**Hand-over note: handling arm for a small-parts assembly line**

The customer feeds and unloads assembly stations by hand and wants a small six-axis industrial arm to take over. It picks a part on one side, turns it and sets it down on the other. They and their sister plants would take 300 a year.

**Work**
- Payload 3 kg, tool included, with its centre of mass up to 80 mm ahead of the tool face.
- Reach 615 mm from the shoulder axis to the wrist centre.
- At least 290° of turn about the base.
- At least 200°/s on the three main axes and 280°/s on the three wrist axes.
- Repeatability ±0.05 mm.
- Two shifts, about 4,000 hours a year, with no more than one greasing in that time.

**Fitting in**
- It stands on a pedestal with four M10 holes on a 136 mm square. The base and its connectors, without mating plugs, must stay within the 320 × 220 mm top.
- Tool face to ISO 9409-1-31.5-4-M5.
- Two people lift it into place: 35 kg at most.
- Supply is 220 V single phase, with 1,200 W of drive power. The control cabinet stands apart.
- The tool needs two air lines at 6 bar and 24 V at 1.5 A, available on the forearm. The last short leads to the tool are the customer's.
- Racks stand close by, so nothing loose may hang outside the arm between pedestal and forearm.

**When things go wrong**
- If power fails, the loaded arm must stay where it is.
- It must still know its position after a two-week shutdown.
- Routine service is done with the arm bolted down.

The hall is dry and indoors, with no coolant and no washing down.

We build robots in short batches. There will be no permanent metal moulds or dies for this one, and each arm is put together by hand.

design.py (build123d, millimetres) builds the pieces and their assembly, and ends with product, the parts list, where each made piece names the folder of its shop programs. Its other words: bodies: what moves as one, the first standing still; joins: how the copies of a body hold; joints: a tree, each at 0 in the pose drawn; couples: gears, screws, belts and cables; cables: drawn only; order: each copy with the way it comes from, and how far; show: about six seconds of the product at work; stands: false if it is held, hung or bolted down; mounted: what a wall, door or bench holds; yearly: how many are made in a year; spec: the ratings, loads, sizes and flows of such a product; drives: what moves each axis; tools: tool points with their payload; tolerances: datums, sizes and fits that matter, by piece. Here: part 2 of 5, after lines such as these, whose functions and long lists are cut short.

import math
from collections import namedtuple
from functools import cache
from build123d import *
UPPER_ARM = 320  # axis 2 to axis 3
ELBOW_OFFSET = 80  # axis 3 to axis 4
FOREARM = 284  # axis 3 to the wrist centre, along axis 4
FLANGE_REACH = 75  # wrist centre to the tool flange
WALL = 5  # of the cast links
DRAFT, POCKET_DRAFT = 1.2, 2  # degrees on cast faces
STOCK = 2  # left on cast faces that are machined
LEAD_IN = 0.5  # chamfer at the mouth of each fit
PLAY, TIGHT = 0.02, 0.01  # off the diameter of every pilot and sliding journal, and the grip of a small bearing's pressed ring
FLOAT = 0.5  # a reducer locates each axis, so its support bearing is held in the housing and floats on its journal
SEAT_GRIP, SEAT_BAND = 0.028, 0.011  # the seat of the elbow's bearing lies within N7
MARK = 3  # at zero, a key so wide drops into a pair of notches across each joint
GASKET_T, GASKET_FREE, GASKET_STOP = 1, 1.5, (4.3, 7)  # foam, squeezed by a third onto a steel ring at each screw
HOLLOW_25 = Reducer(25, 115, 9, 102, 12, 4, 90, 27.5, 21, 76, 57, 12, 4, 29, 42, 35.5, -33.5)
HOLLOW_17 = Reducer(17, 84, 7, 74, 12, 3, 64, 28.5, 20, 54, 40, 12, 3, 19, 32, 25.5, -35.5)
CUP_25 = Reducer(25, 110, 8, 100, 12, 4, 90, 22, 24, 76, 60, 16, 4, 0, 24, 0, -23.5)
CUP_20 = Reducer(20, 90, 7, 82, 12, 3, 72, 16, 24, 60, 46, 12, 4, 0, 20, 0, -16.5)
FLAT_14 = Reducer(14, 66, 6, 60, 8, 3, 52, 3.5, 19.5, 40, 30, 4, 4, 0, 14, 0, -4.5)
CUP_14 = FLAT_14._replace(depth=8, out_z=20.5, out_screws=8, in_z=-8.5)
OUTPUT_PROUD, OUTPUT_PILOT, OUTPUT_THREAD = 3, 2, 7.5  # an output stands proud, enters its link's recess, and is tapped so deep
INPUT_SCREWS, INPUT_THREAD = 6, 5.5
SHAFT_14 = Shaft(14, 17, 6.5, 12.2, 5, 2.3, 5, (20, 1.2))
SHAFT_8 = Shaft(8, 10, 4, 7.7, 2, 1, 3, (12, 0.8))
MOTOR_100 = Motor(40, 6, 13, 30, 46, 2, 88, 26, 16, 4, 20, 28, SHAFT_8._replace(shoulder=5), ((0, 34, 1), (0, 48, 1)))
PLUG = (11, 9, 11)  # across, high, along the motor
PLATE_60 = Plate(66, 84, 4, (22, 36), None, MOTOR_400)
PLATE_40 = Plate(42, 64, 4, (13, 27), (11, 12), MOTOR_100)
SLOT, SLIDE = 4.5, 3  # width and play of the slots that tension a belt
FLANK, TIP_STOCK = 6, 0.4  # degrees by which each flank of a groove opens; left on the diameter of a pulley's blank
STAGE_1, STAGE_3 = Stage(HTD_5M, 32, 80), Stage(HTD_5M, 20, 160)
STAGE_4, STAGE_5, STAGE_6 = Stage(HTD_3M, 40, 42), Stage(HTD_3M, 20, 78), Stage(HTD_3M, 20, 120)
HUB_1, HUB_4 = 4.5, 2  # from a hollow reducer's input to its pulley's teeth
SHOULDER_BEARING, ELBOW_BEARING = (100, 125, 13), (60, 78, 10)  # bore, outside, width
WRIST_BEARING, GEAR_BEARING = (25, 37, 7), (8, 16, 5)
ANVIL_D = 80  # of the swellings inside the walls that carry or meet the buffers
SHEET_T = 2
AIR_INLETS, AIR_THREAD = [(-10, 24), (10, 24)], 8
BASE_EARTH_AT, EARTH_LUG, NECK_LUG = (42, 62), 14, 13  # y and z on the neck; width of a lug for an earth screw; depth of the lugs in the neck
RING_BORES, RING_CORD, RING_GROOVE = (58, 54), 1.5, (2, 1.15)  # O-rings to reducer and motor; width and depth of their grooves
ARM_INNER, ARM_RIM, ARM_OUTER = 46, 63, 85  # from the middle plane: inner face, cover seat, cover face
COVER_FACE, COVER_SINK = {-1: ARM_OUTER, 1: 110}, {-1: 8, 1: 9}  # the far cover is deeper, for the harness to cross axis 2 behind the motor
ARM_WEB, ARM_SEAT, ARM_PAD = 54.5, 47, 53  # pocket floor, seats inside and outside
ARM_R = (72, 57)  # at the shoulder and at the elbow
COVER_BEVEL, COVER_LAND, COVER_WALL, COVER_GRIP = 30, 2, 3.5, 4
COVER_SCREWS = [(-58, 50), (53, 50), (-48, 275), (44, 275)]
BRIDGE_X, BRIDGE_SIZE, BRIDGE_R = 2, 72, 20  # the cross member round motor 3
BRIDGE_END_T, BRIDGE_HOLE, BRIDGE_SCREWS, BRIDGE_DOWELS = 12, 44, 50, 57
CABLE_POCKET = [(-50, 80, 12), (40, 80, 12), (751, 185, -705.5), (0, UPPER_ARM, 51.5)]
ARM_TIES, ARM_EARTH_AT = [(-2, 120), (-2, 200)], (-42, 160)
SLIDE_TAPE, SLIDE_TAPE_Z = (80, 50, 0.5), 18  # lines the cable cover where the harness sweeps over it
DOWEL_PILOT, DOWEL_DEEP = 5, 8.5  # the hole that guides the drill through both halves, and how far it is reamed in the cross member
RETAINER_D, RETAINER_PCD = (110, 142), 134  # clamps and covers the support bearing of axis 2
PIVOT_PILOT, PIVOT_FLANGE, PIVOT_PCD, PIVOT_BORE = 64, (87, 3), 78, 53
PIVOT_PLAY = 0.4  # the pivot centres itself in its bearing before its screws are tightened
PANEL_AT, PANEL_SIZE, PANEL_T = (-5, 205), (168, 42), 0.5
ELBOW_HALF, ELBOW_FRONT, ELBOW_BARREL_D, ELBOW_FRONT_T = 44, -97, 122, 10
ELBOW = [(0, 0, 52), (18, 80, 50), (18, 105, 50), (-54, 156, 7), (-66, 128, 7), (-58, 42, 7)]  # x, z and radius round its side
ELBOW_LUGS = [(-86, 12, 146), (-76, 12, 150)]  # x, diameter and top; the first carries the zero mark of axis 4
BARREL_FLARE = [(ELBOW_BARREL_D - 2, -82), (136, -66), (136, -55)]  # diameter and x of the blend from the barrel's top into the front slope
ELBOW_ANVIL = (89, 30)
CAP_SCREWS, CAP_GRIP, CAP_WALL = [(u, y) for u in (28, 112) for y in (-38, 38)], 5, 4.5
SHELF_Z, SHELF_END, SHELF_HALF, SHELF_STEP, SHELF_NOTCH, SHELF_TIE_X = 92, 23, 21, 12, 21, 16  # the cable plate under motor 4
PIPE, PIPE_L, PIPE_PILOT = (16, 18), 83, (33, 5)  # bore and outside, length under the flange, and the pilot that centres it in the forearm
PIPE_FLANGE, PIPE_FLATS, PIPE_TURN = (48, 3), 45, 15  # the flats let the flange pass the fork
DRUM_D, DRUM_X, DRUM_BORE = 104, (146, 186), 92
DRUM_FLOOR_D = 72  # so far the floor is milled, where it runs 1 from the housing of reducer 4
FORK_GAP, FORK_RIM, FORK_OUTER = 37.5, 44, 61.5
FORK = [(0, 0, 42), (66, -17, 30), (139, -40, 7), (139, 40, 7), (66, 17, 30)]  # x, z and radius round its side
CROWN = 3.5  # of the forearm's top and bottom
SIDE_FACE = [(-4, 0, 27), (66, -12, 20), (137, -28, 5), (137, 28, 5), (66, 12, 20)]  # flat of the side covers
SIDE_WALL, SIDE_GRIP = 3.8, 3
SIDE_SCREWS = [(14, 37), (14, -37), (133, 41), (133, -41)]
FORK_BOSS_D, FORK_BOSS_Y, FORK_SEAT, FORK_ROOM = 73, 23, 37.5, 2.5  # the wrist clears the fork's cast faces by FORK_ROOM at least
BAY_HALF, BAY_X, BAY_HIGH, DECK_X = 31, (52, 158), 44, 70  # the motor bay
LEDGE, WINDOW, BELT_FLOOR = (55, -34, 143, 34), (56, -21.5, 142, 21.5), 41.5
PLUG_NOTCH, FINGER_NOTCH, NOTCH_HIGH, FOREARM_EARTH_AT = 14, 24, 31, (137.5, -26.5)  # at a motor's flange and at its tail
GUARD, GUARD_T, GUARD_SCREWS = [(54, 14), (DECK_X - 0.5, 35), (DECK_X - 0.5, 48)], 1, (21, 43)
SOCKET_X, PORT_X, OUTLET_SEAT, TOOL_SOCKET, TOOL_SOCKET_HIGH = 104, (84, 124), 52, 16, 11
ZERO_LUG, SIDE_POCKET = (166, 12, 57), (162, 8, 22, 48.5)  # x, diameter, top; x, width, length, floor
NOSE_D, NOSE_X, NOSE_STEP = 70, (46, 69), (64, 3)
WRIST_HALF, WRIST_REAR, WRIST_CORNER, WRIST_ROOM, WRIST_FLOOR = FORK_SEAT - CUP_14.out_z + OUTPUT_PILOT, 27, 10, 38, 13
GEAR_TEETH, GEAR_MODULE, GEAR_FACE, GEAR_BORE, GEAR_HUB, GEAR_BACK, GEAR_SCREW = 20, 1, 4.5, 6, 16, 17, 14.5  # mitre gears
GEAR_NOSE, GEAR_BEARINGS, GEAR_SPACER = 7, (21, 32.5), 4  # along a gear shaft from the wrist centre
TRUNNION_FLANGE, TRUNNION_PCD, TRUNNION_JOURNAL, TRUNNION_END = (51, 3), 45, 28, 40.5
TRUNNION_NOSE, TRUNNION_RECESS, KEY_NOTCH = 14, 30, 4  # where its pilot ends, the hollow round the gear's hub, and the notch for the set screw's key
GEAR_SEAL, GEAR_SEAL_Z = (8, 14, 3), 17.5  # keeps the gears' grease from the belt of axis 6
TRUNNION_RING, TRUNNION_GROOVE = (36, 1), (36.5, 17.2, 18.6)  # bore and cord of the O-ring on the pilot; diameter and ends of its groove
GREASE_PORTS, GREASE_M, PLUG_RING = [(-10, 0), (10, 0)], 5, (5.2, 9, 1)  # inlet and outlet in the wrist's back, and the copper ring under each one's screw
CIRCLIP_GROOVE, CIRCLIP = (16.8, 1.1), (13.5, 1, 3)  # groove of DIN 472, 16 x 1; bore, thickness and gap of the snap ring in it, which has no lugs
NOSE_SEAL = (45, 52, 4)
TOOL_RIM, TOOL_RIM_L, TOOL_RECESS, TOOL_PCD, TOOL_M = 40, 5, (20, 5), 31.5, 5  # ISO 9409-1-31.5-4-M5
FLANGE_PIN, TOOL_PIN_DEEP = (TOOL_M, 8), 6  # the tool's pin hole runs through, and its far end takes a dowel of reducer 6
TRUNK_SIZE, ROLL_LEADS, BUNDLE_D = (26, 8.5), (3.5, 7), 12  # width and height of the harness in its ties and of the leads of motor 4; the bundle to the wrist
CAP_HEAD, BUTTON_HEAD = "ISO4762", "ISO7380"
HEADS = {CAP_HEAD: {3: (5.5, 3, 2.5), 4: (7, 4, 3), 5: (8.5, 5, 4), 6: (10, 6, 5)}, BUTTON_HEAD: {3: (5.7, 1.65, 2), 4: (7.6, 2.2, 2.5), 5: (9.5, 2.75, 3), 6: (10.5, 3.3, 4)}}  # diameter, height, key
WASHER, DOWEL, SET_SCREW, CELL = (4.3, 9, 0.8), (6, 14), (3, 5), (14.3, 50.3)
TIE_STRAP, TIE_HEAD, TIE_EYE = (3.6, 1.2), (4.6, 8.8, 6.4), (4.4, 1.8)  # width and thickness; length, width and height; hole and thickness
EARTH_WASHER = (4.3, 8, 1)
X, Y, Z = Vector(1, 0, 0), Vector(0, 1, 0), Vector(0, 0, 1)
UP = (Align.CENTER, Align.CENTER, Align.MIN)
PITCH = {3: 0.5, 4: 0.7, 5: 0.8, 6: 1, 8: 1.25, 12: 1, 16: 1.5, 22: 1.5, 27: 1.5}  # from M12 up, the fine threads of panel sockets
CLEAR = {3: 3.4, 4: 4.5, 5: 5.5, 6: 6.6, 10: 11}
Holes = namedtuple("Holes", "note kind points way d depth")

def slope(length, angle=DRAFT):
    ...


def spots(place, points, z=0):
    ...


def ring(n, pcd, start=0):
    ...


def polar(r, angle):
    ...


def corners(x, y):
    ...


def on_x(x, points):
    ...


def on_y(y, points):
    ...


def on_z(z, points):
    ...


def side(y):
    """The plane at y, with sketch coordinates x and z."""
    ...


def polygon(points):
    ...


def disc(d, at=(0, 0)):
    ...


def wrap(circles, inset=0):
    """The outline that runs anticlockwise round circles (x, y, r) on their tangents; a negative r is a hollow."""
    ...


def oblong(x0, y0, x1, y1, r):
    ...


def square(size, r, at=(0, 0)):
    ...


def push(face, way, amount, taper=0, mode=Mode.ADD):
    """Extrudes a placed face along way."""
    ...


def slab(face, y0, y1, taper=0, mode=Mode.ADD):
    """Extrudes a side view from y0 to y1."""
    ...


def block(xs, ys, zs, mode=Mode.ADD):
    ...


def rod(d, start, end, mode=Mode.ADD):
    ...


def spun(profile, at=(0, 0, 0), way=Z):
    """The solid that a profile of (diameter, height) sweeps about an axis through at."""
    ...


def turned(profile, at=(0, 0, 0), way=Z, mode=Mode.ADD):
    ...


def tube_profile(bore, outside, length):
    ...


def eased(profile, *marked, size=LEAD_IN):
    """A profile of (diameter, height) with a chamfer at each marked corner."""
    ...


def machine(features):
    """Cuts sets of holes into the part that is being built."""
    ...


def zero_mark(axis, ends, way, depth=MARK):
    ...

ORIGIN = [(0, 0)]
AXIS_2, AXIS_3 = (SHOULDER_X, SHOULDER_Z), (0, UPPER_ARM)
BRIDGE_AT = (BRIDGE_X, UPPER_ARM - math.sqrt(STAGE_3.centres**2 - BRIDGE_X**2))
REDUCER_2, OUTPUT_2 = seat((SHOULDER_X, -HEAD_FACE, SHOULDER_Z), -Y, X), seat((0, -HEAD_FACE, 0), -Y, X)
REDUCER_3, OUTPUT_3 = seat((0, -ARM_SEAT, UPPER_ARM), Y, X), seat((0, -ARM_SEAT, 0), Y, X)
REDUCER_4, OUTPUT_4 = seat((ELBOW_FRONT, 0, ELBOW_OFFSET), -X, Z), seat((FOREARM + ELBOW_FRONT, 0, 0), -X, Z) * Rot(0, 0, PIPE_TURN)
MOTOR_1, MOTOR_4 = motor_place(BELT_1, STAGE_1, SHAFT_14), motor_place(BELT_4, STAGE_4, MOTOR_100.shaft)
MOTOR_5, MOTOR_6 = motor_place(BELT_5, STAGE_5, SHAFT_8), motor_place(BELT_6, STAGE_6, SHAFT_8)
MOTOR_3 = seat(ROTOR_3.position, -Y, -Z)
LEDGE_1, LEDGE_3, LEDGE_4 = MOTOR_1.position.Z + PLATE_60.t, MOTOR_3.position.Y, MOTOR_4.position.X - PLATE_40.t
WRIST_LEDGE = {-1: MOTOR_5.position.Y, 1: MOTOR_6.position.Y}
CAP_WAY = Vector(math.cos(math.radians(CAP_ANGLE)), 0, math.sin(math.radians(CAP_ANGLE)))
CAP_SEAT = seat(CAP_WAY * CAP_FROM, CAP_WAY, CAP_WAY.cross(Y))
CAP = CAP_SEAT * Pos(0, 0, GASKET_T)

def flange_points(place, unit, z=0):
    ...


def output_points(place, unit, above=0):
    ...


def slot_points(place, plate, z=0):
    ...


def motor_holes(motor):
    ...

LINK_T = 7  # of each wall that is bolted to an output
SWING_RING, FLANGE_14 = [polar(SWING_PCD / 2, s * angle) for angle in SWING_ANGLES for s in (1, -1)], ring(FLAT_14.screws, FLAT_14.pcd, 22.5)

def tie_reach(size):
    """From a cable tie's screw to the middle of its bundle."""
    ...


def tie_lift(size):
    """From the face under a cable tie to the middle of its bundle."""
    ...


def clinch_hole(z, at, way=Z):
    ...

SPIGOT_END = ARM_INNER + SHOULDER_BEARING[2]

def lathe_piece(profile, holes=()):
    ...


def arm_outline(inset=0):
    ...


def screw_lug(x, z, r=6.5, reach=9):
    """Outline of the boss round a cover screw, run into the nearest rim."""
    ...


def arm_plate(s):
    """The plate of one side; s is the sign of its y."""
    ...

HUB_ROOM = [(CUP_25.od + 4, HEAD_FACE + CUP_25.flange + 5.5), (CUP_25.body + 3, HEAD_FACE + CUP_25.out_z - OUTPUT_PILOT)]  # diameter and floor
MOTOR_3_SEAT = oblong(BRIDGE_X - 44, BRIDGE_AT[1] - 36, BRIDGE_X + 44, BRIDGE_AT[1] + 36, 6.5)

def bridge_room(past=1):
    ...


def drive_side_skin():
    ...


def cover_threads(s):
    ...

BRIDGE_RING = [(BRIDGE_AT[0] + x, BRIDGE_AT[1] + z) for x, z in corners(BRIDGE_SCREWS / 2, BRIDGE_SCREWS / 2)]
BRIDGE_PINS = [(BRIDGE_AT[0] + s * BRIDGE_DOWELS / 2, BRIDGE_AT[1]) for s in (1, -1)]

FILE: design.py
DRIVE_SIDE_HOLES = [
    Holes("room for the flange of reducer 2", "pocket", on_y(-ARM_INNER, ORIGIN), Y, HUB_ROOM[0][0], HUB_ROOM[0][1] - ARM_INNER),
    Holes("room for the body of reducer 2", "pocket", on_y(-HUB_ROOM[0][1], ORIGIN), Y, HUB_ROOM[1][0], HUB_ROOM[1][1] - HUB_ROOM[0][1]),
    Holes("output of reducer 2", "bore", on_y(-HUB_ROOM[1][1], ORIGIN), Y, CUP_25.out_d, OUTPUT_PILOT),
    Holes("screws of that output", "drill", output_points(OUTPUT_2, CUP_25, LINK_T), -Y, CLEAR[4], LINK_T),
    Holes("flange of reducer 3", "spot", on_y(-ARM_SEAT, [AXIS_3]), Y, CUP_20.od + 2, STOCK),
    Holes("seat of reducer 3", "bore", on_y(-ARM_SEAT, [AXIS_3]), Y, CUP_20.body, ARM_RIM - ARM_SEAT),
    Holes("screws of reducer 3", "tap", flange_points(REDUCER_3, CUP_20), Y, CUP_20.m, 10),
    Holes("plate of motor 3", "tap", slot_points(MOTOR_3, PLATE_60), -Y, 4, 8.5),
    Holes("screws of the cable side", "thread", on_y(ARM_SEAT, BRIDGE_RING), Y, 6, BRIDGE_END_T),
    cover_threads(-1),
]
# Drilled and reamed through both halves at once, on the assembled arm
DOWEL_HOLES = Holes("dowels", "ream", on_y(ARM_WEB, BRIDGE_PINS), Y, DOWEL[0], ARM_WEB - ARM_SEAT + DOWEL_DEEP)


def make_arm_drive_side():
    with BuildPart() as arm:
        add(drive_side_skin())
        add(bridge_room(), mode=Mode.SUBTRACT)
        slab(MOTOR_3_SEAT, -ARM_RIM, LEDGE_3, mode=Mode.SUBTRACT)
        machine([*DRIVE_SIDE_HOLES, DOWEL_HOLES])
    return arm.part


@cache
def cable_side_skin():
    with BuildPart() as arm:
        add(arm_plate(1))
        slab(wrap(CABLE_POCKET), ARM_RIM, ARM_WEB, POCKET_DRAFT, Mode.SUBTRACT)
        for x, z in COVER_SCREWS[2:]:
            slab(screw_lug(x, z), ARM_WEB, ARM_RIM, POCKET_DRAFT)
        for outline in (*TIE_LUGS, disc(EARTH_LUG, ARM_EARTH_AT)):
            slab(outline, ARM_WEB, ARM_RIM, POCKET_DRAFT)
        for d, at in ((SHOULDER_BEARING[1] - 10, (0, 0)), (PIVOT_PILOT - 2 * STOCK, AXIS_3), (BRIDGE_HOLE, BRIDGE_AT)):  # cast holes
            slab(disc(d, at), ARM_RIM, ARM_INNER, POCKET_DRAFT, Mode.SUBTRACT)
    return arm.part


TIE_SCREWS = [(x - tie_reach(TRUNK_SIZE), z) for x, z in ARM_TIES]
TIE_LUGS = [oblong(x - 6, z - 6, x + 10, z + 6, 5) for x, z in TIE_SCREWS]
BRIDGE_SEAT = square(BRIDGE_SIZE + 2, BRIDGE_R, BRIDGE_AT)
PIVOT_RING = [(x, UPPER_ARM + z) for x, z in ring(6, PIVOT_PCD)]
CABLE_SIDE_HOLES = [
    Holes("support bearing of axis 2", "bore", on_y(ARM_INNER, ORIGIN), -Y, SHOULDER_BEARING[1], SHOULDER_BEARING[2]),
    Holes("its retainer", "tap", on_y(ARM_INNER, ring(3, RETAINER_PCD)), -Y, 3, 6),
    Holes("its shoulder", "pocket", on_y(SPIGOT_END, ORIGIN), -Y, SHOULDER_BEARING[1] - 6, ARM_RIM - SPIGOT_END),
    Holes("flange of the elbow pivot", "spot", on_y(ARM_PAD, [AXIS_3]), Y, PIVOT_FLANGE[0] + 2, STOCK),
    Holes("elbow pivot", "bore", on_y(ARM_PAD, [AXIS_3]), Y, PIVOT_PILOT, ARM_PAD - ARM_INNER + 1),
    Holes("screws of the pivot", "thread", on_y(ARM_PAD, PIVOT_RING), Y, 4, ARM_PAD - ARM_INNER),
    Holes("cable ties and earth screw", "tap", on_y(ARM_RIM, [*TIE_SCREWS, ARM_EARTH_AT]), Y, 4, 8),
    Holes("heads of the bridge screws", "spot", on_y(ARM_PAD, BRIDGE_RING), Y, 12, STOCK),
    Holes("bridge screws", "drill", on_y(ARM_PAD, BRIDGE_RING), Y, CLEAR[6], ARM_PAD - ARM_SEAT),
    Holes("pilots of the dowels", "drill", DOWEL_HOLES.points, Y, DOWEL_PILOT, ARM_WEB - ARM_SEAT),
    zero_mark(2, on_y(ARM_INNER, [(0, -ARM_R[0] - MARK), (0, 1 - ARM_R[0])]), -Y, 3 * MARK),
    zero_mark(3, on_y(ARM_INNER, [(0, UPPER_ARM + ARM_R[1] + MARK), (0, UPPER_ARM + ARM_R[1] - 1)]), -Y, 3 * MARK),
    cover_threads(1),
]


def make_arm_cable_side():
    with BuildPart() as arm:
        add(cable_side_skin())
        slab(BRIDGE_SEAT, ARM_INNER, ARM_SEAT, mode=Mode.SUBTRACT)
        machine([*CABLE_SIDE_HOLES, DOWEL_HOLES])
    return arm.part


def make_bearing_retainer():
    with BuildPart() as retainer:
        with BuildSketch():
            Circle(RETAINER_D[1] / 2)
            Circle(RETAINER_D[0] / 2, mode=Mode.SUBTRACT)
            with PolarLocations(RETAINER_PCD / 2, 3):
                Circle(CLEAR[3] / 2, mode=Mode.SUBTRACT)
        extrude(amount=SHEET_T)
    return retainer.part


@cache
def arm_cover_casting(s):
    """The cover of one side; s is the sign of its y."""
    outer, top = COVER_FACE[s], 0 if s < 0 else -1
    bevel = math.degrees(math.atan2(COVER_BEVEL, outer - ARM_RIM - COVER_LAND))
    land = COVER_WALL / math.cos(math.radians(bevel)) - slope(COVER_LAND, bevel)
    with BuildPart() as room:
        slab(arm_outline(land), s * ARM_RIM, s * (outer - COVER_WALL), bevel)
        fillet(room.faces().sort_by(Axis.Y)[top].edges(), 5)
        for x, z in COVER_SCREWS:
            slab(screw_lug(x, z, 7 + slope(outer - ARM_OUTER, POCKET_DRAFT), 16), s * outer, s * ARM_RIM, POCKET_DRAFT, Mode.SUBTRACT)
    with BuildPart() as cover:
        slab(arm_outline(), s * ARM_RIM, s * (ARM_RIM + COVER_LAND))
        slab(arm_outline(), s * (ARM_RIM + COVER_LAND), s * outer, bevel)
        fillet(cover.faces().sort_by(Axis.Y)[top].edges(), 8)
        add(room.part, mode=Mode.SUBTRACT)
    return cover.part


def arm_cover_holes(s):
    seats = on_y(s * (ARM_RIM + COVER_GRIP), COVER_SCREWS)
    return [Holes("screw heads", "spot", seats, s * Y, COVER_SINK[s], COVER_FACE[s] - ARM_RIM - COVER_GRIP), Holes("screws", "drill", on_y(s * ARM_RIM, COVER_SCREWS), -s * Y, CLEAR[4], COVER_GRIP)]


def arm_cover(s):
    with BuildPart() as cover:
        add(arm_cover_casting(s))
        machine(arm_cover_holes(s))
    return cover.part


def make_drive_cover():
    return arm_cover(-1)


def make_cable_cover():
    return arm_cover(1)


def make_name_panel():
    with BuildPart() as panel:
        with BuildSketch():
            SlotOverall(*PANEL_SIZE)
        extrude(amount=PANEL_T)
    return panel.part


# The hollow steel pivot on the cable side of axis 3
PIVOT_STEP, PIVOT_END = ELBOW_HALF + FLOAT - ARM_PAD, ELBOW_HALF - ELBOW_BEARING[2] - ARM_PAD
ELBOW_PIVOT = eased([(PIVOT_BORE, PIVOT_END), (ELBOW_BEARING[0] - PLAY, PIVOT_END), (ELBOW_BEARING[0] - PLAY, PIVOT_STEP), (PIVOT_PILOT - PIVOT_PLAY, PIVOT_STEP), (PIVOT_PILOT - PIVOT_PLAY, 0),
                     (PIVOT_FLANGE[0], 0), PIVOT_FLANGE, (PIVOT_BORE, PIVOT_FLANGE[1])], 1, 3, 6, 7)
PIVOT_HOLES = [Holes("screws", "drill", on_z(PIVOT_FLANGE[1], ring(6, PIVOT_PCD)), Z, CLEAR[4], PIVOT_FLANGE[1])]


def make_elbow_pivot():
    return lathe_piece(ELBOW_PIVOT, PIVOT_HOLES)


# ================================================================ elbow housing
@cache
def elbow_body(wall=0):
    """Housing and rear cover as one body; with a wall, the room inside."""
    half = ELBOW_HALF - wall
    with BuildPart() as barrel:
        rod(ELBOW_BARREL_D - 2 * wall, (ELBOW_FRONT + ELBOW_FRONT_T * bool(wall), 0, ELBOW_OFFSET), (-30, 0, ELBOW_OFFSET))
        fillet(barrel.edges().sort_by(Axis.X)[0], 4 if wall else 8)
        if not wall:
            flare = spun([(0, BARREL_FLARE[0][1]), *BARREL_FLARE, (0, BARREL_FLARE[-1][1])], Z * ELBOW_OFFSET, X)
            add(flare.split(Plane.XY.offset(ELBOW_OFFSET)))
        Box(4 * ELBOW_BARREL_D, 2 * half, 4 * ELBOW_BARREL_D, mode=Mode.INTERSECT)
    with BuildPart() as body:
        for y in (half, -half):
            slab(wrap(ELBOW, wall), 0, y, DRAFT)
        if not wall:
            fillet([e for e in body.edges() if abs(abs(e.center().Y) - half) < 0.01], 3)
        add(barrel.part)
    return body.part


OUTPUT_3_Y = CUP_20.out_z - ARM_SEAT
ELBOW_RECESS = [(CUP_20.od + 4, CUP_20.flange + 4.5 - ARM_SEAT), (CUP_20.body + 4, OUTPUT_3_Y - OUTPUT_PILOT)]  # diameter and floor
ELBOW_SHOULDER = ELBOW_HALF - ELBOW_BEARING[2]
LEDGE_4_Z, LEDGE_4_SEAT = MOTOR_4.position.Z - PLATE_40.length / 2, Plane.YZ.offset(LEDGE_4) * oblong(-32.5, 90, 32.5, 149, 10.2)


def beyond_cap_seat(offset=0):
    return CAP_SEAT * Solid.make_box(400, 400, 200, Plane((-100, -200, offset)))


@cache
def elbow_skin():
    with BuildPart() as skin:
        add(elbow_body())
        add(beyond_cap_seat(), mode=Mode.SUBTRACT)
        for x, d, top in ELBOW_LUGS:
            rod(d, (x, 0, ELBOW_OFFSET), (x, 0, top))
        floor = -ELBOW_HALF
        for d, deep in ELBOW_RECESS:  # cast recess for reducer 3, with stock
            slab(disc(d - 2 * STOCK), floor, deep - STOCK, POCKET_DRAFT, Mode.SUBTRACT)
            floor = deep - STOCK
    return skin.part


@cache
def elbow_room(past=1):
    with BuildPart() as room:
        add(elbow_body(WALL))
        add(beyond_cap_seat(past), mode=Mode.SUBTRACT)
        turned([(104, ELBOW_HALF), (0, ELBOW_HALF), (0, -OUTPUT_3_Y - LINK_T - STOCK), (74, -OUTPUT_3_Y - LINK_T - STOCK), (104, 32)], way=-Y, mode=Mode.SUBTRACT)
        slab(disc(ELBOW_BEARING[1] + 11), ELBOW_SHOULDER - 4, ELBOW_HALF, mode=Mode.SUBTRACT)
        slab(disc(ANVIL_D, ELBOW_ANVIL), -ELBOW_HALF, ELBOW_HALF, mode=Mode.SUBTRACT)
        slab(disc(ELBOW_BEARING[1] - 10), 0, ELBOW_HALF + past)
        rod(HOLLOW_17.body - 2 * STOCK, (ELBOW_FRONT - past, 0, ELBOW_OFFSET), (-60, 0, ELBOW_OFFSET))
        for s in (1, -1):  # ledges of motor 4
            block((LEDGE_4 - 10, LEDGE_4 + STOCK), (s * 23, s * ELBOW_HALF), (LEDGE_4_Z, 2 * ELBOW_OFFSET + 10), Mode.SUBTRACT)
        for u, y in CAP_SCREWS:  # lugs of the rear cover
            add(CAP_SEAT * Solid.make_box(13, 10, 14 + past, Plane((u - 6.5, y - 5, -14))), mode=Mode.SUBTRACT)
    return room.part


ELBOW_HOLES = [
    Holes("room for the flange of reducer 3", "pocket", on_y(-ELBOW_HALF, ORIGIN), -Y, ELBOW_RECESS[0][0], ELBOW_HALF + ELBOW_RECESS[0][1]),
    Holes("room for the body of reducer 3", "pocket", on_y(ELBOW_RECESS[0][1], ORIGIN), -Y, ELBOW_RECESS[1][0], ELBOW_RECESS[1][1] - ELBOW_RECESS[0][1]),
    Holes("output of reducer 3", "bore", on_y(ELBOW_RECESS[1][1], ORIGIN), -Y, CUP_20.out_d, OUTPUT_PILOT),
    Holes("screws of that output", "drill", output_points(OUTPUT_3, CUP_20), -Y, CLEAR[4], LINK_T),
    Holes("support bearing of axis 3", "bore", on_y(ELBOW_HALF, ORIGIN), Y, ELBOW_BEARING[1] - SEAT_GRIP, ELBOW_BEARING[2]),
    Holes("its shoulder", "pocket", on_y(ELBOW_SHOULDER, ORIGIN), Y, ELBOW_BEARING[1] - 5, 4),
    Holes("heads of the output screws", "spot", on_y(OUTPUT_3_Y + LINK_T, ORIGIN), Y, 58, STOCK),
    Holes("seat of reducer 4", "bore", on_x(ELBOW_FRONT, [(0, ELBOW_OFFSET)]), -X, HOLLOW_17.body, ELBOW_FRONT_T),
    Holes("screws of reducer 4", "tap", flange_points(REDUCER_4, HOLLOW_17), -X, HOLLOW_17.m, ELBOW_FRONT_T + 2),
    Holes("earth screw", "thread", on_y(OUTPUT_3_Y, ORIGIN), -Y, 4, LINK_T),
    zero_mark(3, on_y(ELBOW_HALF, [(0, ARM_R[1]), (0, ARM_R[1] + 10)]), Y, MARK / 2),
    zero_mark(4, on_x(ELBOW_LUGS[0][0] - ELBOW_LUGS[0][1] / 2, [(0, ELBOW_LUGS[0][2] + MARK), (0, ELBOW_LUGS[0][2] - 1)]), -X, 8),
]
CAP_THREADS = [Holes("screws of the rear cover", "tap", spots(CAP_SEAT, CAP_SCREWS), CAP_WAY, 4, 8)]
ELBOW_DEEP_HOLES = [Holes("plate of motor 4", "thread", slot_points(MOTOR_4, PLATE_40, PLATE_40.t), X, 4, 10)]


def make_elbow_housing():
    with BuildPart() as housing:
        add(elbow_skin())
        add(elbow_room(), mode=Mode.SUBTRACT)
        push(LEDGE_4_SEAT, X, STOCK, mode=Mode.SUBTRACT)
        machine(ELBOW_HOLES + CAP_THREADS + ELBOW_DEEP_HOLES)
    return housing.part


def cap_part(wall):
    """What lies beyond the gasket, with draft on its sides."""
    half, high = ELBOW_HALF - wall - 0.1, 60
    with BuildPart() as part:
        extrude(Plane.YZ * polygon([(-half, 0), (half, 0), (half - slope(high), high), (slope(high) - half, high)]), 200, both=True)
        add(CAP.inverse() * elbow_body(wall), mode=Mode.INTERSECT)
    return part.part


@cache
def elbow_cover_casting():
    with BuildPart() as room:
        add(cap_part(CAP_WALL))
        for u, y in CAP_SCREWS:
            push(Plane.XY.offset(50) * oblong(u - 8.5, y - 8.5 - 6 * (y < 0), u + 8.5, y + 8.5 + 6 * (y > 0), 8), -Z, 50, POCKET_DRAFT, Mode.SUBTRACT)
    with BuildPart() as cover:
        add(cap_part(0))
        add(room.part, mode=Mode.SUBTRACT)
    return cover.part


ELBOW_COVER_HOLES = [Holes("screw heads", "spot", on_z(CAP_GRIP, CAP_SCREWS), Z, 9, 40), Holes("screws", "drill", on_z(0, CAP_SCREWS), -Z, CLEAR[4], CAP_GRIP)]


def make_elbow_cover():
    with BuildPart() as cover:
        add(elbow_cover_casting())
        machine(ELBOW_COVER_HOLES)
    return cover.part


def make_elbow_gasket():
    with BuildPart() as gasket:
        with BuildSketch():
            add(oblong(8, -ELBOW_HALF + 0.3, 133, ELBOW_HALF - 0.3, 3))
            add(oblong(14, -31.5, 127, 31.5, 3), mode=Mode.SUBTRACT)
            with Locations(*CAP_SCREWS):
                Circle(GASKET_STOP[1] / 2, mode=Mode.SUBTRACT)
        extrude(amount=GASKET_FREE)
    return gasket.part


SHELF_X, SHELF_EAR_Z = MOTOR_4.position.X, MOTOR_4.position.Z - PLATE_40.slots_at[0]
ROLL_LEADS_Y = (MOTOR_100.frame + PLUG[1]) / 2
SHELF_TOP, SHELF_HOLES = SHELF_EAR_Z + 5, [clinch_hole(SHELF_Z, (SHELF_TIE_X, ROLL_LEADS_Y - tie_reach(ROLL_LEADS)), -Z)]


def make_cable_plate():
    """Carries the tie of motor 4's leads, and keeps the wrist's bundle off the motor."""
    t, half, top = SHEET_T, PLATE_40.width / 2, SHELF_TOP
    with BuildPart() as plate:
        with BuildSketch(Plane.XZ):  # the bend's radius is one thickness
            add(oblong(SHELF_X, SHELF_Z, SHELF_END + 20, top + 20, 2 * t))
            add(oblong(SHELF_X + t, SHELF_Z + t, SHELF_END + 40, top + 40, t), mode=Mode.SUBTRACT)
        extrude(amount=half, both=True)
        block((SHELF_X, SHELF_END), (-half, half), (SHELF_Z, top), Mode.INTERSECT)
        block((SHELF_X, SHELF_X + t), (-SHELF_NOTCH, SHELF_NOTCH), (LEDGE_4_Z, top), Mode.SUBTRACT)  # room for the motor
        for s in (1, -1):
            block((SHELF_X + SHELF_STEP, SHELF_END), (s * SHELF_HALF, s * half), (SHELF_Z, top), Mode.SUBTRACT)
            rod(CLEAR[4], (SHELF_X, s * PLATE_40.slots_at[1], SHELF_EAR_Z), (SHELF_X + t, s * PLATE_40.slots_at[1], SHELF_EAR_Z), Mode.SUBTRACT)
        machine(SHELF_HOLES)
    return plate.part


# Lines the spinning bore of reducer 4, 0.5 clear of it. Pipe, pilot and the flange's seat are turned in one chucking
CABLE_PIPE = eased([(PIPE[0], -PIPE_L), (PIPE[1], -PIPE_L), (PIPE[1], -PIPE_PILOT[1]), (PIPE_PILOT[0] - PLAY, -PIPE_PILOT[1]), (PIPE_PILOT[0] - PLAY, 0), (PIPE_FLANGE[0], 0), PIPE_FLANGE,
                    (PIPE[0], PIPE_FLANGE[1])], 1, 3, 7, size=0.4)
PIPE_HOLES = [Holes("screws", "drill", on_z(PIPE_FLANGE[1], ring(HOLLOW_17.out_screws, HOLLOW_17.out_pcd)), Z, CLEAR[3], PIPE_FLANGE[1])]


def make_cable_pipe():
    with BuildPart() as pipe:
        add(lathe_piece(CABLE_PIPE, PIPE_HOLES))
        Box(2 * PIPE_FLANGE[0], PIPE_FLATS, 3 * PIPE_L, rotation=(0, 0, -PIPE_TURN), mode=Mode.INTERSECT)
    return pipe.part


# ================================================================ forearm
OUTPUT_4_X = FOREARM + ELBOW_FRONT - HOLLOW_17.out_z
DRUM_FLOOR, COVER_END = OUTPUT_4_X + OUTPUT_PILOT, DRUM_X[0] + 0.5

@cache
def forearm_skin():
    with BuildPart() as skin:
        loft([side(y) * wrap(FORK, -crown) for y, crown in ((-FORK_RIM, 0), (0, CROWN), (FORK_RIM, 0))])
        turned([(0, DRUM_X[0] - 3), (DRUM_D - 8, DRUM_X[0] - 3), (DRUM_D, DRUM_X[0] + 4), (DRUM_D, DRUM_X[1]), (0, DRUM_X[1])], way=X)
        rod(22, (SOCKET_X, 0, BAY_HIGH), (SOCKET_X, 0, OUTLET_SEAT))
        for x in PORT_X:
            rod(14, (x, 0, BAY_HIGH), (x, 0, OUTLET_SEAT))
        rod(ZERO_LUG[1], (ZERO_LUG[0], 0, BAY_HIGH), (ZERO_LUG[0], 0, ZERO_LUG[2]))
    return skin.part


@cache
def forearm_room(past=1):
    """The gap of the fork, the motor bay and the hollows of the drum."""
    high = DRUM_D / 2 + past
    with BuildPart() as room:
        block((-FORK[0][2] - CROWN - past, BAY_X[0]), (-FORK_GAP, FORK_GAP), (-high, high))
        for s in (1, -1):
            slab(disc(FORK_BOSS_D), s * FORK_BOSS_Y, s * FORK_GAP, mode=Mode.SUBTRACT)
        slab(disc(FLAT_14.body - 2 * STOCK), -FORK_RIM - past, FORK_RIM + past)
        block((BAY_X[0], DECK_X), (-BAY_HALF, BAY_HALF), (-high, high))
        block((BAY_X[0], DRUM_X[0] + 6), (-BAY_HALF, BAY_HALF), (-GUARD[1][1], GUARD[1][1]))
        push(Plane.YZ.offset(DECK_X + 10) * oblong(-BAY_HALF, -BAY_HIGH, BAY_HALF, BAY_HIGH, 6), X, DRUM_X[0] - DECK_X - 16)
        slab(oblong(*WINDOW, 2), -FORK_RIM - past, FORK_RIM + past)
        for s, stage in ((-1, STAGE_5), (1, STAGE_6)):  # a motor's plugs pass one cheek, and a finger reaches them through the other
            for cheek, width in ((s, PLUG_NOTCH), (-s, FINGER_NOTCH)):
                slab(oblong(stage.centres - width / 2, -NOTCH_HIGH, stage.centres + width / 2, NOTCH_HIGH, 2), 0, cheek * (FORK_RIM + past))
        rod(DRUM_BORE, X * (DRUM_X[0] + 6), X * BAY_X[1])
        rod(28, X * BAY_X[1], X * DRUM_X[1])
        rod(DRUM_BORE, X * (DRUM_FLOOR + STOCK), X * (DRUM_X[1] + past))
    return room.part


GUARD_RING = corners(*GUARD_SCREWS)
MOTOR_LEDGE, BELT_CHANNEL = oblong(*LEDGE, 4.2), oblong(20, -14, LEDGE[0] + 10, 14, 4.2)
FOREARM_HOLES = [
    Holes("floor of the drum", "pocket", on_x(DRUM_FLOOR + STOCK, ORIGIN), X, DRUM_FLOOR_D, STOCK),
    Holes("output of reducer 4", "bore", on_x(DRUM_FLOOR, ORIGIN), X, HOLLOW_17.out_d, OUTPUT_PILOT),
    Holes("pilot of the cable pipe", "bore", on_x(OUTPUT_4_X, ORIGIN), X, PIPE_PILOT[0], LINK_T + STOCK),
    Holes("screws of that output", "drill", output_points(OUTPUT_4, HOLLOW_17), X, CLEAR[3], LINK_T + STOCK),
    *[h for s, motor in ((-1, MOTOR_5), (1, MOTOR_6)) for h in (
        Holes("flange at axis 5", "pocket", on_y(s * FORK_RIM, ORIGIN), s * Y, FLAT_14.od + 0.5, FORK_RIM - FORK_SEAT + FLAT_14.flange),
        Holes("seat at axis 5", "bore", on_y(s * (FORK_SEAT - FLAT_14.flange), ORIGIN), s * Y, FLAT_14.body, FORK_SEAT - FLAT_14.flange - FORK_BOSS_Y),
        Holes("screws at axis 5", "thread", on_y(s * (FORK_SEAT - FLAT_14.flange), FLANGE_14), s * Y, 3, FORK_SEAT - FLAT_14.flange - FORK_BOSS_Y),
        Holes("motor plate", "thread", slot_points(motor, PLATE_40), s * Y, 4, s * WRIST_LEDGE[s] - BAY_HALF),
        Holes("side cover", "tap", on_y(s * FORK_RIM, SIDE_SCREWS), s * Y, 3, 9.5))],
    Holes("tool socket", "thread", on_z(OUTLET_SEAT, [(SOCKET_X, 0)]), Z, TOOL_SOCKET, OUTLET_SEAT - BAY_HIGH),
    Holes("air ports", "thread", on_z(OUTLET_SEAT, [(x, 0) for x in PORT_X]), Z, AIR_THREAD, OUTLET_SEAT - BAY_HIGH),
    Holes("earth screw", "thread", on_y(WRIST_LEDGE[-1], [FOREARM_EARTH_AT]), -Y, 4, -WRIST_LEDGE[-1] - BAY_HALF),
    zero_mark(4, on_z(ZERO_LUG[2], [(ZERO_LUG[0] + s * (ZERO_LUG[1] / 2 + MARK), 0) for s in (1, -1)]), Z),
    zero_mark(5, on_y(FORK_RIM, [(-FORK[0][2] - 2 * MARK, 0), (1 - FORK[0][2], 0)]), Y, FORK_RIM - FORK_GAP + 0.5),
]
PIPE_SEAT = Holes("flange of the cable pipe", "spot", on_x(OUTPUT_4_X - LINK_T, ORIGIN), -X, PIPE_FLANGE[0] + 2, STOCK)
FOREARM_DEEP_HOLES = [Holes("guard", "tap", on_x(DECK_X, GUARD_RING), -X, 3, 6)]


def side_pocket():
    x, width, length, _ = SIDE_POCKET
    return oblong(x - width / 2, -length / 2, x + width / 2, length / 2, width / 2 - 0.5)


def make_forearm():
    with BuildPart() as forearm:
        add(forearm_skin())
        add(forearm_room(), mode=Mode.SUBTRACT)
        for s in (1, -1):
            block((0, COVER_END), (s * FORK_RIM, s * DRUM_D), (-DRUM_D, DRUM_D), Mode.SUBTRACT)  # seat of the side cover
            slab(MOTOR_LEDGE, s * FORK_RIM, WRIST_LEDGE[s], mode=Mode.SUBTRACT)
            slab(side_pocket(), s * DRUM_D, s * SIDE_POCKET[3], mode=Mode.SUBTRACT)
        slab(BELT_CHANNEL, FORK_RIM, BELT_FLOOR, mode=Mode.SUBTRACT)
        machine([*FOREARM_HOLES, PIPE_SEAT, *FOREARM_DEEP_HOLES])
    return forearm.part


@cache
def side_cover_casting():
    """The side cover as it lies on the drive side."""
    with BuildPart() as room:
        loft([side(-FORK_RIM) * wrap(FORK, 3.5), side(SIDE_WALL - FORK_OUTER) * wrap(SIDE_FACE, 2.5)], ruled=True)
        for x, z in SIDE_SCREWS:
            slab(oblong(x - 7, z - 5.5 - 9 * (z < 0), x + 7 + 12 * (x > DECK_X), z + 5.5 + 9 * (z > 0), 5), -FORK_OUTER, -FORK_RIM, POCKET_DRAFT, Mode.SUBTRACT)
    with BuildPart() as cover:
        slab(wrap(FORK), -FORK_RIM, -FORK_RIM - COVER_LAND)
        loft([side(-FORK_RIM - COVER_LAND) * wrap(FORK), side(-FORK_OUTER) * wrap(SIDE_FACE)], ruled=True)
        add(room.part, mode=Mode.SUBTRACT)
    return cover.part


SIDE_NOTCHES = [oblong(x - 3.5, z - 3.5 - 12 * (z < 0), x + 3.5, z + 3.5 + 12 * (z > 0), 3.3) for x, z in SIDE_SCREWS]
SIDE_COVER_HOLES = [Holes("screws", "drill", on_y(-FORK_RIM, SIDE_SCREWS), Y, CLEAR[3], SIDE_GRIP)]


def make_side_cover():
    with BuildPart() as cover:
        add(side_cover_casting())
        for notch in SIDE_NOTCHES:
            slab(notch, -FORK_OUTER, -FORK_RIM - SIDE_GRIP, mode=Mode.SUBTRACT)
        machine(SIDE_COVER_HOLES)
    return cover.part


GUARD_HALF, GUARD_BEND = BAY_HALF - 1.5, 1.5  # half width, and radius of its middle line


def make_bay_guard():
    """Closes the motor bay behind the wrist."""
    with BuildPart() as guard:
        with BuildSketch(Plane.XZ):
            with BuildLine():
                FilletPolyline(*[(x, -z) for x, z in GUARD[::-1]], *GUARD, radius=GUARD_BEND)
            trace(line_width=GUARD_T)
        extrude(amount=GUARD_HALF, both=True)
        machine([Holes("screws", "drill", on_x(DECK_X, GUARD_RING), X, CLEAR[3], GUARD_T)])
    return guard.part


# ================================================================ wrist
BEARING_END = GEAR_BEARINGS[1] + GEAR_BEARING[2]


def gear_bore(start, end):
    """The seat of a gear shaft's bearings from its mouth at end back to start, with shoulder and circlip groove."""
    d, (groove, width) = GEAR_BEARING[1], CIRCLIP_GROOVE
    return [(d + 2 * LEAD_IN, end), (d, end - LEAD_IN), (d, BEARING_END + width), (groove, BEARING_END + width), (groove, BEARING_END), (d, BEARING_END),
            (d, GEAR_BEARINGS[0]), (d - 2, GEAR_BEARINGS[0]), (d - 2, start)]


# The wrist body lies along z, the way of axis 6, with axis 5 along y.
# Its gear room is sealed, and two thirds full of the reducers' own EP grease (17 g), so that the teeth dip in any pose. Every 5000 hours, with axis 5 at 90 degrees,
# fresh grease is pumped in at one port until it comes out clean at the other, and 8 g are drawn off before the screws go back.
UNIT_6_BACK = NOSE_X[0] - FLAT_14.depth
WRIST_BORE = [(FLAT_14.body + 2 * LEAD_IN, NOSE_X[0]), (FLAT_14.body, NOSE_X[0] - LEAD_IN), (FLAT_14.body, UNIT_6_BACK - 0.3), *gear_bore(10, UNIT_6_BACK - 0.3)]
OUTPUT_5_Y = CUP_14.out_z - FORK_SEAT
WRIST_HOLES = [
    *[Holes("side", "spot", on_y(s * WRIST_HALF, ORIGIN), s * Y, FORK_BOSS_D + 2 * FORK_ROOM, NOSE_D / 2 - WRIST_HALF) for s in (1, -1)],
    Holes("output of reducer 5", "bore", on_y(-WRIST_HALF, ORIGIN), -Y, CUP_14.out_d, OUTPUT_PILOT),
    Holes("screws of that output", "drill", on_y(OUTPUT_5_Y, ring(CUP_14.out_screws, CUP_14.out_pcd, 22.5)), -Y, CLEAR[4], -OUTPUT_5_Y - WRIST_FLOOR),
    Holes("gear room and seat of the trunnion", "bore", on_y(WRIST_HALF, ORIGIN), Y, WRIST_ROOM, WRIST_HALF + WRIST_FLOOR),
    Holes("screws of the trunnion", "tap", on_y(WRIST_HALF, ring(4, TRUNNION_PCD, 45)), Y, 3, 8),
    Holes("screws of the nose", "tap", on_z(NOSE_X[0], FLANGE_14), Z, 3, 6),
    Holes("grease ports", "thread", on_z(-WRIST_REAR, GREASE_PORTS), -Z, GREASE_M, WRIST_REAR - WRIST_FLOOR),
    zero_mark(5, on_y(NOSE_D / 2, [(0, FORK_BOSS_D / 2), (0, NOSE_X[0] + MARK)]), Y, MARK / 2),
]


def make_wrist_body():
    with BuildPart() as body:
        rod(NOSE_D, -Z * WRIST_REAR, Z * NOSE_X[0])
        fillet(body.edges().sort_by(Axis.Z)[0], WRIST_CORNER)
        turned([(0, NOSE_X[0]), *WRIST_BORE, (0, WRIST_BORE[-1][1])], mode=Mode.SUBTRACT)
        machine(WRIST_HOLES)
    return body.part


# The trunnion carries the cross shaft, and is the wrist's journal on the far side. z runs from the wrist centre.
TRUNNION_TOP, TRUNNION_STEP = WRIST_HALF + TRUNNION_FLANGE[1], TRUNNION_JOURNAL - FLOAT
TRUNNION = eased([(WRIST_ROOM - PLAY, TRUNNION_NOSE), (WRIST_ROOM - PLAY, WRIST_HALF), (TRUNNION_FLANGE[0], WRIST_HALF), (TRUNNION_FLANGE[0], TRUNNION_TOP), (WRIST_BEARING[0] + 3.5, TRUNNION_TOP),
                  (WRIST_BEARING[0] + 3.5, TRUNNION_STEP), (WRIST_BEARING[0] - PLAY, TRUNNION_STEP), (WRIST_BEARING[0] - PLAY, TRUNNION_END), *gear_bore(GEAR_SEAL_Z + 0.3, TRUNNION_END),
                  (GEAR_SEAL[1] + 0.6, GEAR_SEAL_Z), (TRUNNION_RECESS, GEAR_SEAL_Z), (TRUNNION_RECESS, TRUNNION_NOSE)], 0, 7)
TRUNNION_HOLES = [Holes("screws", "drill", on_z(TRUNNION_TOP, ring(4, TRUNNION_PCD, 45)), Z, CLEAR[3], TRUNNION_FLANGE[1])]
NOTCH_FLOOR = GEAR_SCREW + KEY_NOTCH / 2


def make_trunnion():
    floor, start, end = TRUNNION_GROOVE
    with BuildPart() as trunnion:
        add(lathe_piece(TRUNNION, TRUNNION_HOLES))
        turned(tube_profile(floor, WRIST_ROOM, end - start), Z * start, mode=Mode.SUBTRACT)
        block((0, WRIST_ROOM), (-KEY_NOTCH / 2, KEY_NOTCH / 2), (TRUNNION_NOSE, NOTCH_FLOOR), Mode.SUBTRACT)
    return trunnion.part


# Holds the wrist's support bearing in the fork, where the other side has reducer 5.
CAP_SHOULDER, CAP_UNDER = TRUNNION_JOURNAL + WRIST_BEARING[2], FORK_SEAT - FLAT_14.flange
BEARING_CAP = eased([(WRIST_BEARING[1] - TIGHT, TRUNNION_JOURNAL), (FLAT_14.body - PLAY, TRUNNION_JOURNAL), (FLAT_14.body - PLAY, CAP_UNDER), (FLAT_14.od, CAP_UNDER), (FLAT_14.od, FORK_SEAT),
                     (WRIST_BEARING[1] - 3.5, FORK_SEAT), (WRIST_BEARING[1] - 3.5, CAP_SHOULDER), (WRIST_BEARING[1] - TIGHT, CAP_SHOULDER)], 0, 1, 4)
BEARING_CAP_HOLES = [Holes("screws", "drill", on_z(FORK_SEAT, FLANGE_14), Z, CLEAR[3], FLAT_14.flange)]


def make_bearing_cap():
    return lathe_piece(BEARING_CAP, BEARING_CAP_HOLES)


# The shaft of either mitre gear
SEAT_START, GEAR_JOURNAL = BEARING_END + GEAR_SPACER, SHAFT_8.d + TIGHT / 2  # within k5
SHAFT_END, COLLAR = SEAT_START + SHAFT_8.seat, GEAR_BEARINGS[0] + GEAR_BEARING[2]
GEAR_SHAFT = eased([(0, GEAR_NOSE), (GEAR_BORE - PLAY / 2, GEAR_NOSE), (GEAR_BORE - PLAY / 2, GEAR_BACK), (GEAR_JOURNAL, GEAR_BACK), (GEAR_JOURNAL, COLLAR),
                    (SHAFT_8.shoulder_d, COLLAR), (SHAFT_8.shoulder_d, GEAR_BEARINGS[1]), (GEAR_JOURNAL, GEAR_BEARINGS[1]), (GEAR_JOURNAL, BEARING_END),
                    (SHAFT_8.d - PLAY / 2, BEARING_END + 0.5), (SHAFT_8.d - PLAY / 2, SHAFT_END), (0, SHAFT_END)], 1, 3, 10, size=0.3)
KEY_L, KEY_Z, KEY_FLOOR, SHAFT_FLAT = 6, SEAT_START + 3.7, SHAFT_8.d / 2 - 1.2, GEAR_BORE / 2 - 0.5
GEAR_SHAFT_HOLES = [Holes("end screw", "tap", on_z(SHAFT_END, ORIGIN), Z, SHAFT_8.end_m, 6.5)]


def make_gear_shaft():
    with BuildPart() as shaft:
        add(lathe_piece(GEAR_SHAFT, GEAR_SHAFT_HOLES))
        with BuildSketch(Plane.YZ.offset(KEY_FLOOR)):
            with Locations((0, KEY_Z)):
                SlotOverall(KEY_L, SHAFT_8.key, rotation=90)
        extrude(amount=SHAFT_8.d, mode=Mode.SUBTRACT)
        block((SHAFT_FLAT, GEAR_BORE), (-GEAR_BORE, GEAR_BORE), (GEAR_SCREW - 2, GEAR_SCREW + 2), Mode.SUBTRACT)  # flat for the set screw
    return shaft.part


# Nose and tool flange; z = 0 is the seat of reducer 6.
NOSE_L, NOSE_GRIP, SEAL_Z = NOSE_X[1] - NOSE_X[0], 15, NOSE_X[1] - NOSE_X[0] - NOSE_SEAL[2]
NOSE = eased([(FLAT_14.od + 0.2, 0.3), (NOSE_D, 0.3), (NOSE_D, NOSE_L - NOSE_STEP[1]), (NOSE_STEP[0], NOSE_L - NOSE_STEP[1]), (NOSE_STEP[0], NOSE_L), (NOSE_SEAL[1], NOSE_L), (NOSE_SEAL[1], SEAL_Z),
              (NOSE_SEAL[1] - 4, SEAL_Z), (NOSE_SEAL[1] - 4, SEAL_Z - 2), (FLAT_14.body, SEAL_Z - 2), (FLAT_14.body, FLAT_14.flange), (FLAT_14.od + 0.2, FLAT_14.flange)], 0, 2, 4, 5, 10)
NOSE_HOLES = [Holes("screw heads", "spot", on_z(NOSE_GRIP, FLANGE_14), Z, 6, NOSE_L - NOSE_GRIP),
              Holes("screws", "drill", on_z(NOSE_GRIP, FLANGE_14), Z, CLEAR[3], NOSE_GRIP - FLAT_14.flange),
              zero_mark(6, on_z(NOSE_L, [(0, NOSE_D / 2), (0, NOSE_SEAL[1] / 2 + MARK)]), Z, MARK / 2)]


def make_nose():
    return lathe_piece(NOSE, NOSE_HOLES)


TOOL_FACE, TOOL_GRIP = FLANGE_REACH - NOSE_X[0], 5
TOOL_FLANGE = eased([(0, FLAT_14.out_z), (FLAT_14.out_d, FLAT_14.out_z), (FLAT_14.out_d, FLAT_14.out_z - OUTPUT_PILOT), (NOSE_SEAL[0], FLAT_14.out_z - OUTPUT_PILOT), (NOSE_SEAL[0], TOOL_FACE - TOOL_RIM_L),
                     (TOOL_RIM - PLAY, TOOL_FACE - TOOL_RIM_L), (TOOL_RIM - PLAY, TOOL_FACE), (TOOL_RECESS[0], TOOL_FACE), (TOOL_RECESS[0], TOOL_FACE - TOOL_RECESS[1]), (0, TOOL_FACE - TOOL_RECESS[1])], 2, 3, 6, 7, size=0.3)
TOOL_SCREWS, FLANGE_PIN_Z = ring(FLAT_14.out_screws, FLAT_14.out_pcd)[1:], TOOL_FACE - TOOL_PIN_DEEP - FLANGE_PIN[1]
TOOL_HOLES = [
    Holes("tool screws", "thread", on_z(TOOL_FACE, ring(4, TOOL_PCD, 45)), Z, TOOL_M, TOOL_FACE - FLAT_14.out_z),
    Holes("tool pin and dowel", "ream", on_z(TOOL_FACE, ring(1, TOOL_PCD)), Z, TOOL_M, TOOL_FACE - FLAT_14.out_z),
    Holes("heads of the output screws", "spot", on_z(FLAT_14.out_z + TOOL_GRIP, TOOL_SCREWS), Z, 7.5, TOOL_FACE - FLAT_14.out_z - TOOL_GRIP),
    Holes("output screws", "drill", on_z(FLAT_14.out_z + TOOL_GRIP, TOOL_SCREWS), Z, CLEAR[4], TOOL_GRIP),
    zero_mark(6, on_z(TOOL_FACE, [(0, TOOL_RIM / 2 + MARK), (0, TOOL_PCD / 2)]), Z, MARK / 2),
]


def make_tool_flange():
    return lathe_piece(TOOL_FLANGE, TOOL_HOLES)


# ================================================================ belt stages
def motor_plate_threads(plate):
    return [Holes("motor", "thread", on_z(plate.t, motor_holes(plate.motor)), Z, 4, plate.t)]


def motor_plate(plate):
    with BuildPart() as part:
        with BuildSketch():
            RectangleRounded(plate.length, plate.width, 4)
            Circle(plate.motor.pilot / 2 + 0.1, mode=Mode.SUBTRACT)
            with Locations(*corners(*plate.slots_at)):
                SlotCenterToCenter(SLIDE, SLOT, mode=Mode.SUBTRACT)
            if plate.notch:  # saves weight far out on the arm
                with GridLocations(0, plate.width, 1, 2):
                    SlotOverall(2 * plate.notch[1], plate.notch[0], rotation=90, mode=Mode.SUBTRACT)
        extrude(amount=plate.t)
        machine(motor_plate_threads(plate))
    return part.part


def make_large_motor_plate():
    return motor_plate(PLATE_60)


def make_small_motor_plate():
    return motor_plate(PLATE_40)


def tip_d(stage):
    return stage.teeth * stage.tooth.pitch / math.pi - 2 * stage.tooth.cord


def groove_r(stage):
    """From the axis to the middle of a groove's round bottom."""
    return tip_d(stage) / 2 - stage.tooth.deep + stage.tooth.groove / 2


def tooth_circles(stage):
    """The HTD form: for each groove a tip radius, the round bottom and the other tip radius."""
    tooth, middle, crest = stage.tooth, groove_r(stage), tip_d(stage) / 2 - stage.tooth.tip
    mouth = FLANK + math.degrees(math.asin((tooth.groove / 2 + tooth.tip - polar(middle, FLANK)[1]) / crest))
    form = [(crest, -mouth, tooth.tip), (middle, 0, -tooth.groove / 2), (crest, mouth, tooth.tip)]
    return [(*polar(at, 360 * k / stage.teeth + angle), r) for k in range(stage.teeth) for at, angle, r in form]


def shaft_pulley_profile(stage, shaft):
    """One flange to a pulley: the two of a stage face opposite ways and guide the belt between them."""
    tooth, rim = stage.tooth, round(tip_d(stage) + 4)
    return eased([(shaft.d, 0), (rim, 0), (rim, tooth.flange), (tip_d(stage) + TIP_STOCK, tooth.flange), (tip_d(stage) + TIP_STOCK, tooth.length), (shaft.d, tooth.length)], 0, 5, size=0.3)


def hollow_pulley_profile(stage, unit, hub):
    """z = 0 lies on the reducer's input."""
    rim, top = round(tip_d(stage) + 4), hub + stage.tooth.length - stage.tooth.flange
    return eased([(unit.bore + 0.5, 0), (unit.in_d, 0), (unit.in_d, -2), (rim, -2), (rim, hub), (tip_d(stage) + TIP_STOCK, hub), (tip_d(stage) + TIP_STOCK, top), (unit.bore + 0.5, top)], 2, 7, size=0.3)


def hollow_pulley_holes(stage, unit, hub):
    top = hub + stage.tooth.length - stage.tooth.flange
    return [Holes("screws", "drill", on_z(top, ring(INPUT_SCREWS, unit.in_pcd)), Z, CLEAR[3], top)]


def pulley(profile, stage, holes=(), shaft=None):
    tooth, top = stage.tooth, max(z for _, z in profile)
    with BuildPart() as part:
        add(lathe_piece(profile, holes))
        with BuildSketch(Plane.XY.offset(top)):
            Circle(tip_d(stage))
            add(wrap(tooth_circles(stage)), mode=Mode.SUBTRACT)
        extrude(amount=tooth.flange - tooth.length, mode=Mode.SUBTRACT)
        if shaft:
            block((0, shaft.d / 2 + shaft.key_high), (-shaft.key / 2, shaft.key / 2), (0, top), Mode.SUBTRACT)
    return part.part


def shaft_pulley(stage, shaft):
    return pulley(shaft_pulley_profile(stage, shaft), stage, shaft=shaft)


def hollow_pulley(stage, unit, hub):
    return pulley(hollow_pulley_profile(stage, unit, hub), stage, hollow_pulley_holes(stage, unit, hub))


def make_waist_pulley():
    return hollow_pulley(STAGE_1, HOLLOW_25, HUB_1)


def make_waist_motor_pulley():
    return shaft_pulley(STAGE_1, SHAFT_14)


def make_elbow_pulley():
    return shaft_pulley(STAGE_3, SHAFT_14)


def make_roll_pulley():
    return hollow_pulley(STAGE_4, HOLLOW_17, HUB_4)


def make_roll_motor_pulley():
    return shaft_pulley(STAGE_4, SHAFT_8)


def make_wrist_pulley():
    return shaft_pulley(STAGE_5, SHAFT_8)


# ================================================================ bought parts
def hexagon(across_flats):
    return polygon(ring(6, across_flats / math.cos(math.radians(30))))


@cache
def make_screw(standard, m, length):
    d, high, key = HEADS[standard][m]
    with BuildPart() as screw:
        with BuildSketch(Plane.XZ):
            with BuildLine():
                Polyline((key * 0.65, high), (0, high), (0, -length), (m / 2 - PITCH[m] / 2, -length), (m / 2, PITCH[m] / 2 - length), (m / 2, 0), (d / 2, 0), (d / 2, 0.3))
                if standard == BUTTON_HEAD:
                    RadiusArc((d / 2, 0.3), (key * 0.65, high), -m)
                else:
                    Polyline((d / 2, 0.3), (d / 2, high - 0.3), (d / 2 - 0.3, high), (key * 0.65, high))
            make_face()
        revolve(axis=Axis.Z)
        push(Plane.XY.offset(high) * hexagon(key), -Z, 0.6 * high, mode=Mode.SUBTRACT)
    return screw.part


def make_set_screw():
    m, length = SET_SCREW
    with BuildPart() as screw:
        turned(eased([(0, -length), (m, -length), (m, 0), (0, 0)], 1, size=0.35))
        push(hexagon(m / 2), -Z, 2, mode=Mode.SUBTRACT)
    return screw.part


def make_washer():
    return lathe_piece(tube_profile(*WASHER))


def make_earth_washer():
    return lathe_piece(tube_profile(*EARTH_WASHER))


def make_end_washer(shaft):
    return lathe_piece(tube_profile(shaft.end_m + 0.3, *shaft.washer))


def make_dowel(size):
    return lathe_piece(eased(tube_profile(0, *size), 1, 2, size=0.6))


def make_key():
    with BuildPart() as key:
        with BuildSketch():
            SlotOverall(KEY_L, SHAFT_8.key)
        extrude(amount=SHAFT_8.key)
    return key.part


def make_spacer():
    return lathe_piece(tube_profile(SHAFT_8.d + 0.1, SHAFT_8.shoulder_d, GEAR_SPACER))


def make_circlip():
    bore, t, gap = CIRCLIP
    with BuildPart() as clip:
        turned(tube_profile(bore, CIRCLIP_GROOVE[0], t))
        block((0, CIRCLIP_GROOVE[0]), (-gap / 2, gap / 2), (0, t), Mode.SUBTRACT)
    return clip.part


def race(size, gap=0):
    """The line on which a bearing's rings part."""
    bore, outside, width = size
    land, crest = [round(bore + share * (outside - bore), 1) + 2 * gap for share in (0.32, 0.6)]
    rib = [(land, 0.35 * width - gap), (crest, 0.35 * width - gap), (crest, 0.65 * width + gap), (land, 0.65 * width + gap)]
    return [(land, 0), *rib, (land, width)]


def make_inner_ring(size):
    return lathe_piece(eased([(size[0], size[2]), (size[0], 0), *race(size)], 0, 1, size=0.2))


def make_outer_ring(size):
    return lathe_piece(eased([(size[1], size[2]), (size[1], 0), *race(size, 0.2)], 0, 1, size=0.3))


def make_seal(size):
    """Drawn free: the lip is 0.6 smaller than its track, and the rim 0.2 larger than its seat."""
    bore, outside, width = size[0], size[1] + 0.2, size[2]
    return lathe_piece([(bore - 0.6, 1), (bore + 1.5, 0.2), (bore + 2.5, 0.2), (bore + 3, width - 1.2), (outside - 2, width - 1.2), (outside - 2, 0), (outside, 0), (outside, width), (bore + 1.5, width)])


def make_o_ring(bore, cord=RING_CORD):
    with BuildPart() as o_ring:
        Torus((bore + cord) / 2, cord / 2)
    return o_ring.part


def make_plug_ring():
    return lathe_piece(tube_profile(*PLUG_RING))


def make_slide_tape():
    with BuildPart() as tape:
        Box(*SLIDE_TAPE, align=UP)
    return tape.part


def make_buffer(size):
    length, width, t, r = size
    with BuildPart() as buffer:
        with BuildSketch(Plane.XZ):
            RectangleRounded(length, t, r, align=(Align.CENTER, Align.MIN))
        extrude(amount=width / 2, both=True)
    return buffer.part


def make_tie(size, r):
    """A cable tie with a screw eye, drawn tight. The bundle runs along y, and has corners of radius r; the screw stands at +x."""
    (width, t), (hole, eye), lift, (half, high) = TIE_STRAP, TIE_EYE, tie_lift(size), [across / 2 for across in size]
    with BuildPart() as tie:
        with BuildSketch(Plane.XZ):
            with Locations((0, lift)):
                RectangleRounded(2 * (half + t), 2 * (high + t), r + t)
                Rectangle(half + t, high + t, align=(Align.MIN, Align.MAX))
                RectangleRounded(*size, r, mode=Mode.SUBTRACT)
        extrude(amount=width / 2, both=True)
        block((half, half + TIE_HEAD[0]), (-TIE_HEAD[1] / 2, TIE_HEAD[1] / 2), (0, TIE_HEAD[2]))
        push(oblong(half + 1, -hole, tie_reach(size) + hole, hole, hole - 0.4), Z, eye)
        rod(hole, X * tie_reach(size), (tie_reach(size), 0, eye), Mode.SUBTRACT)
    return tie.part
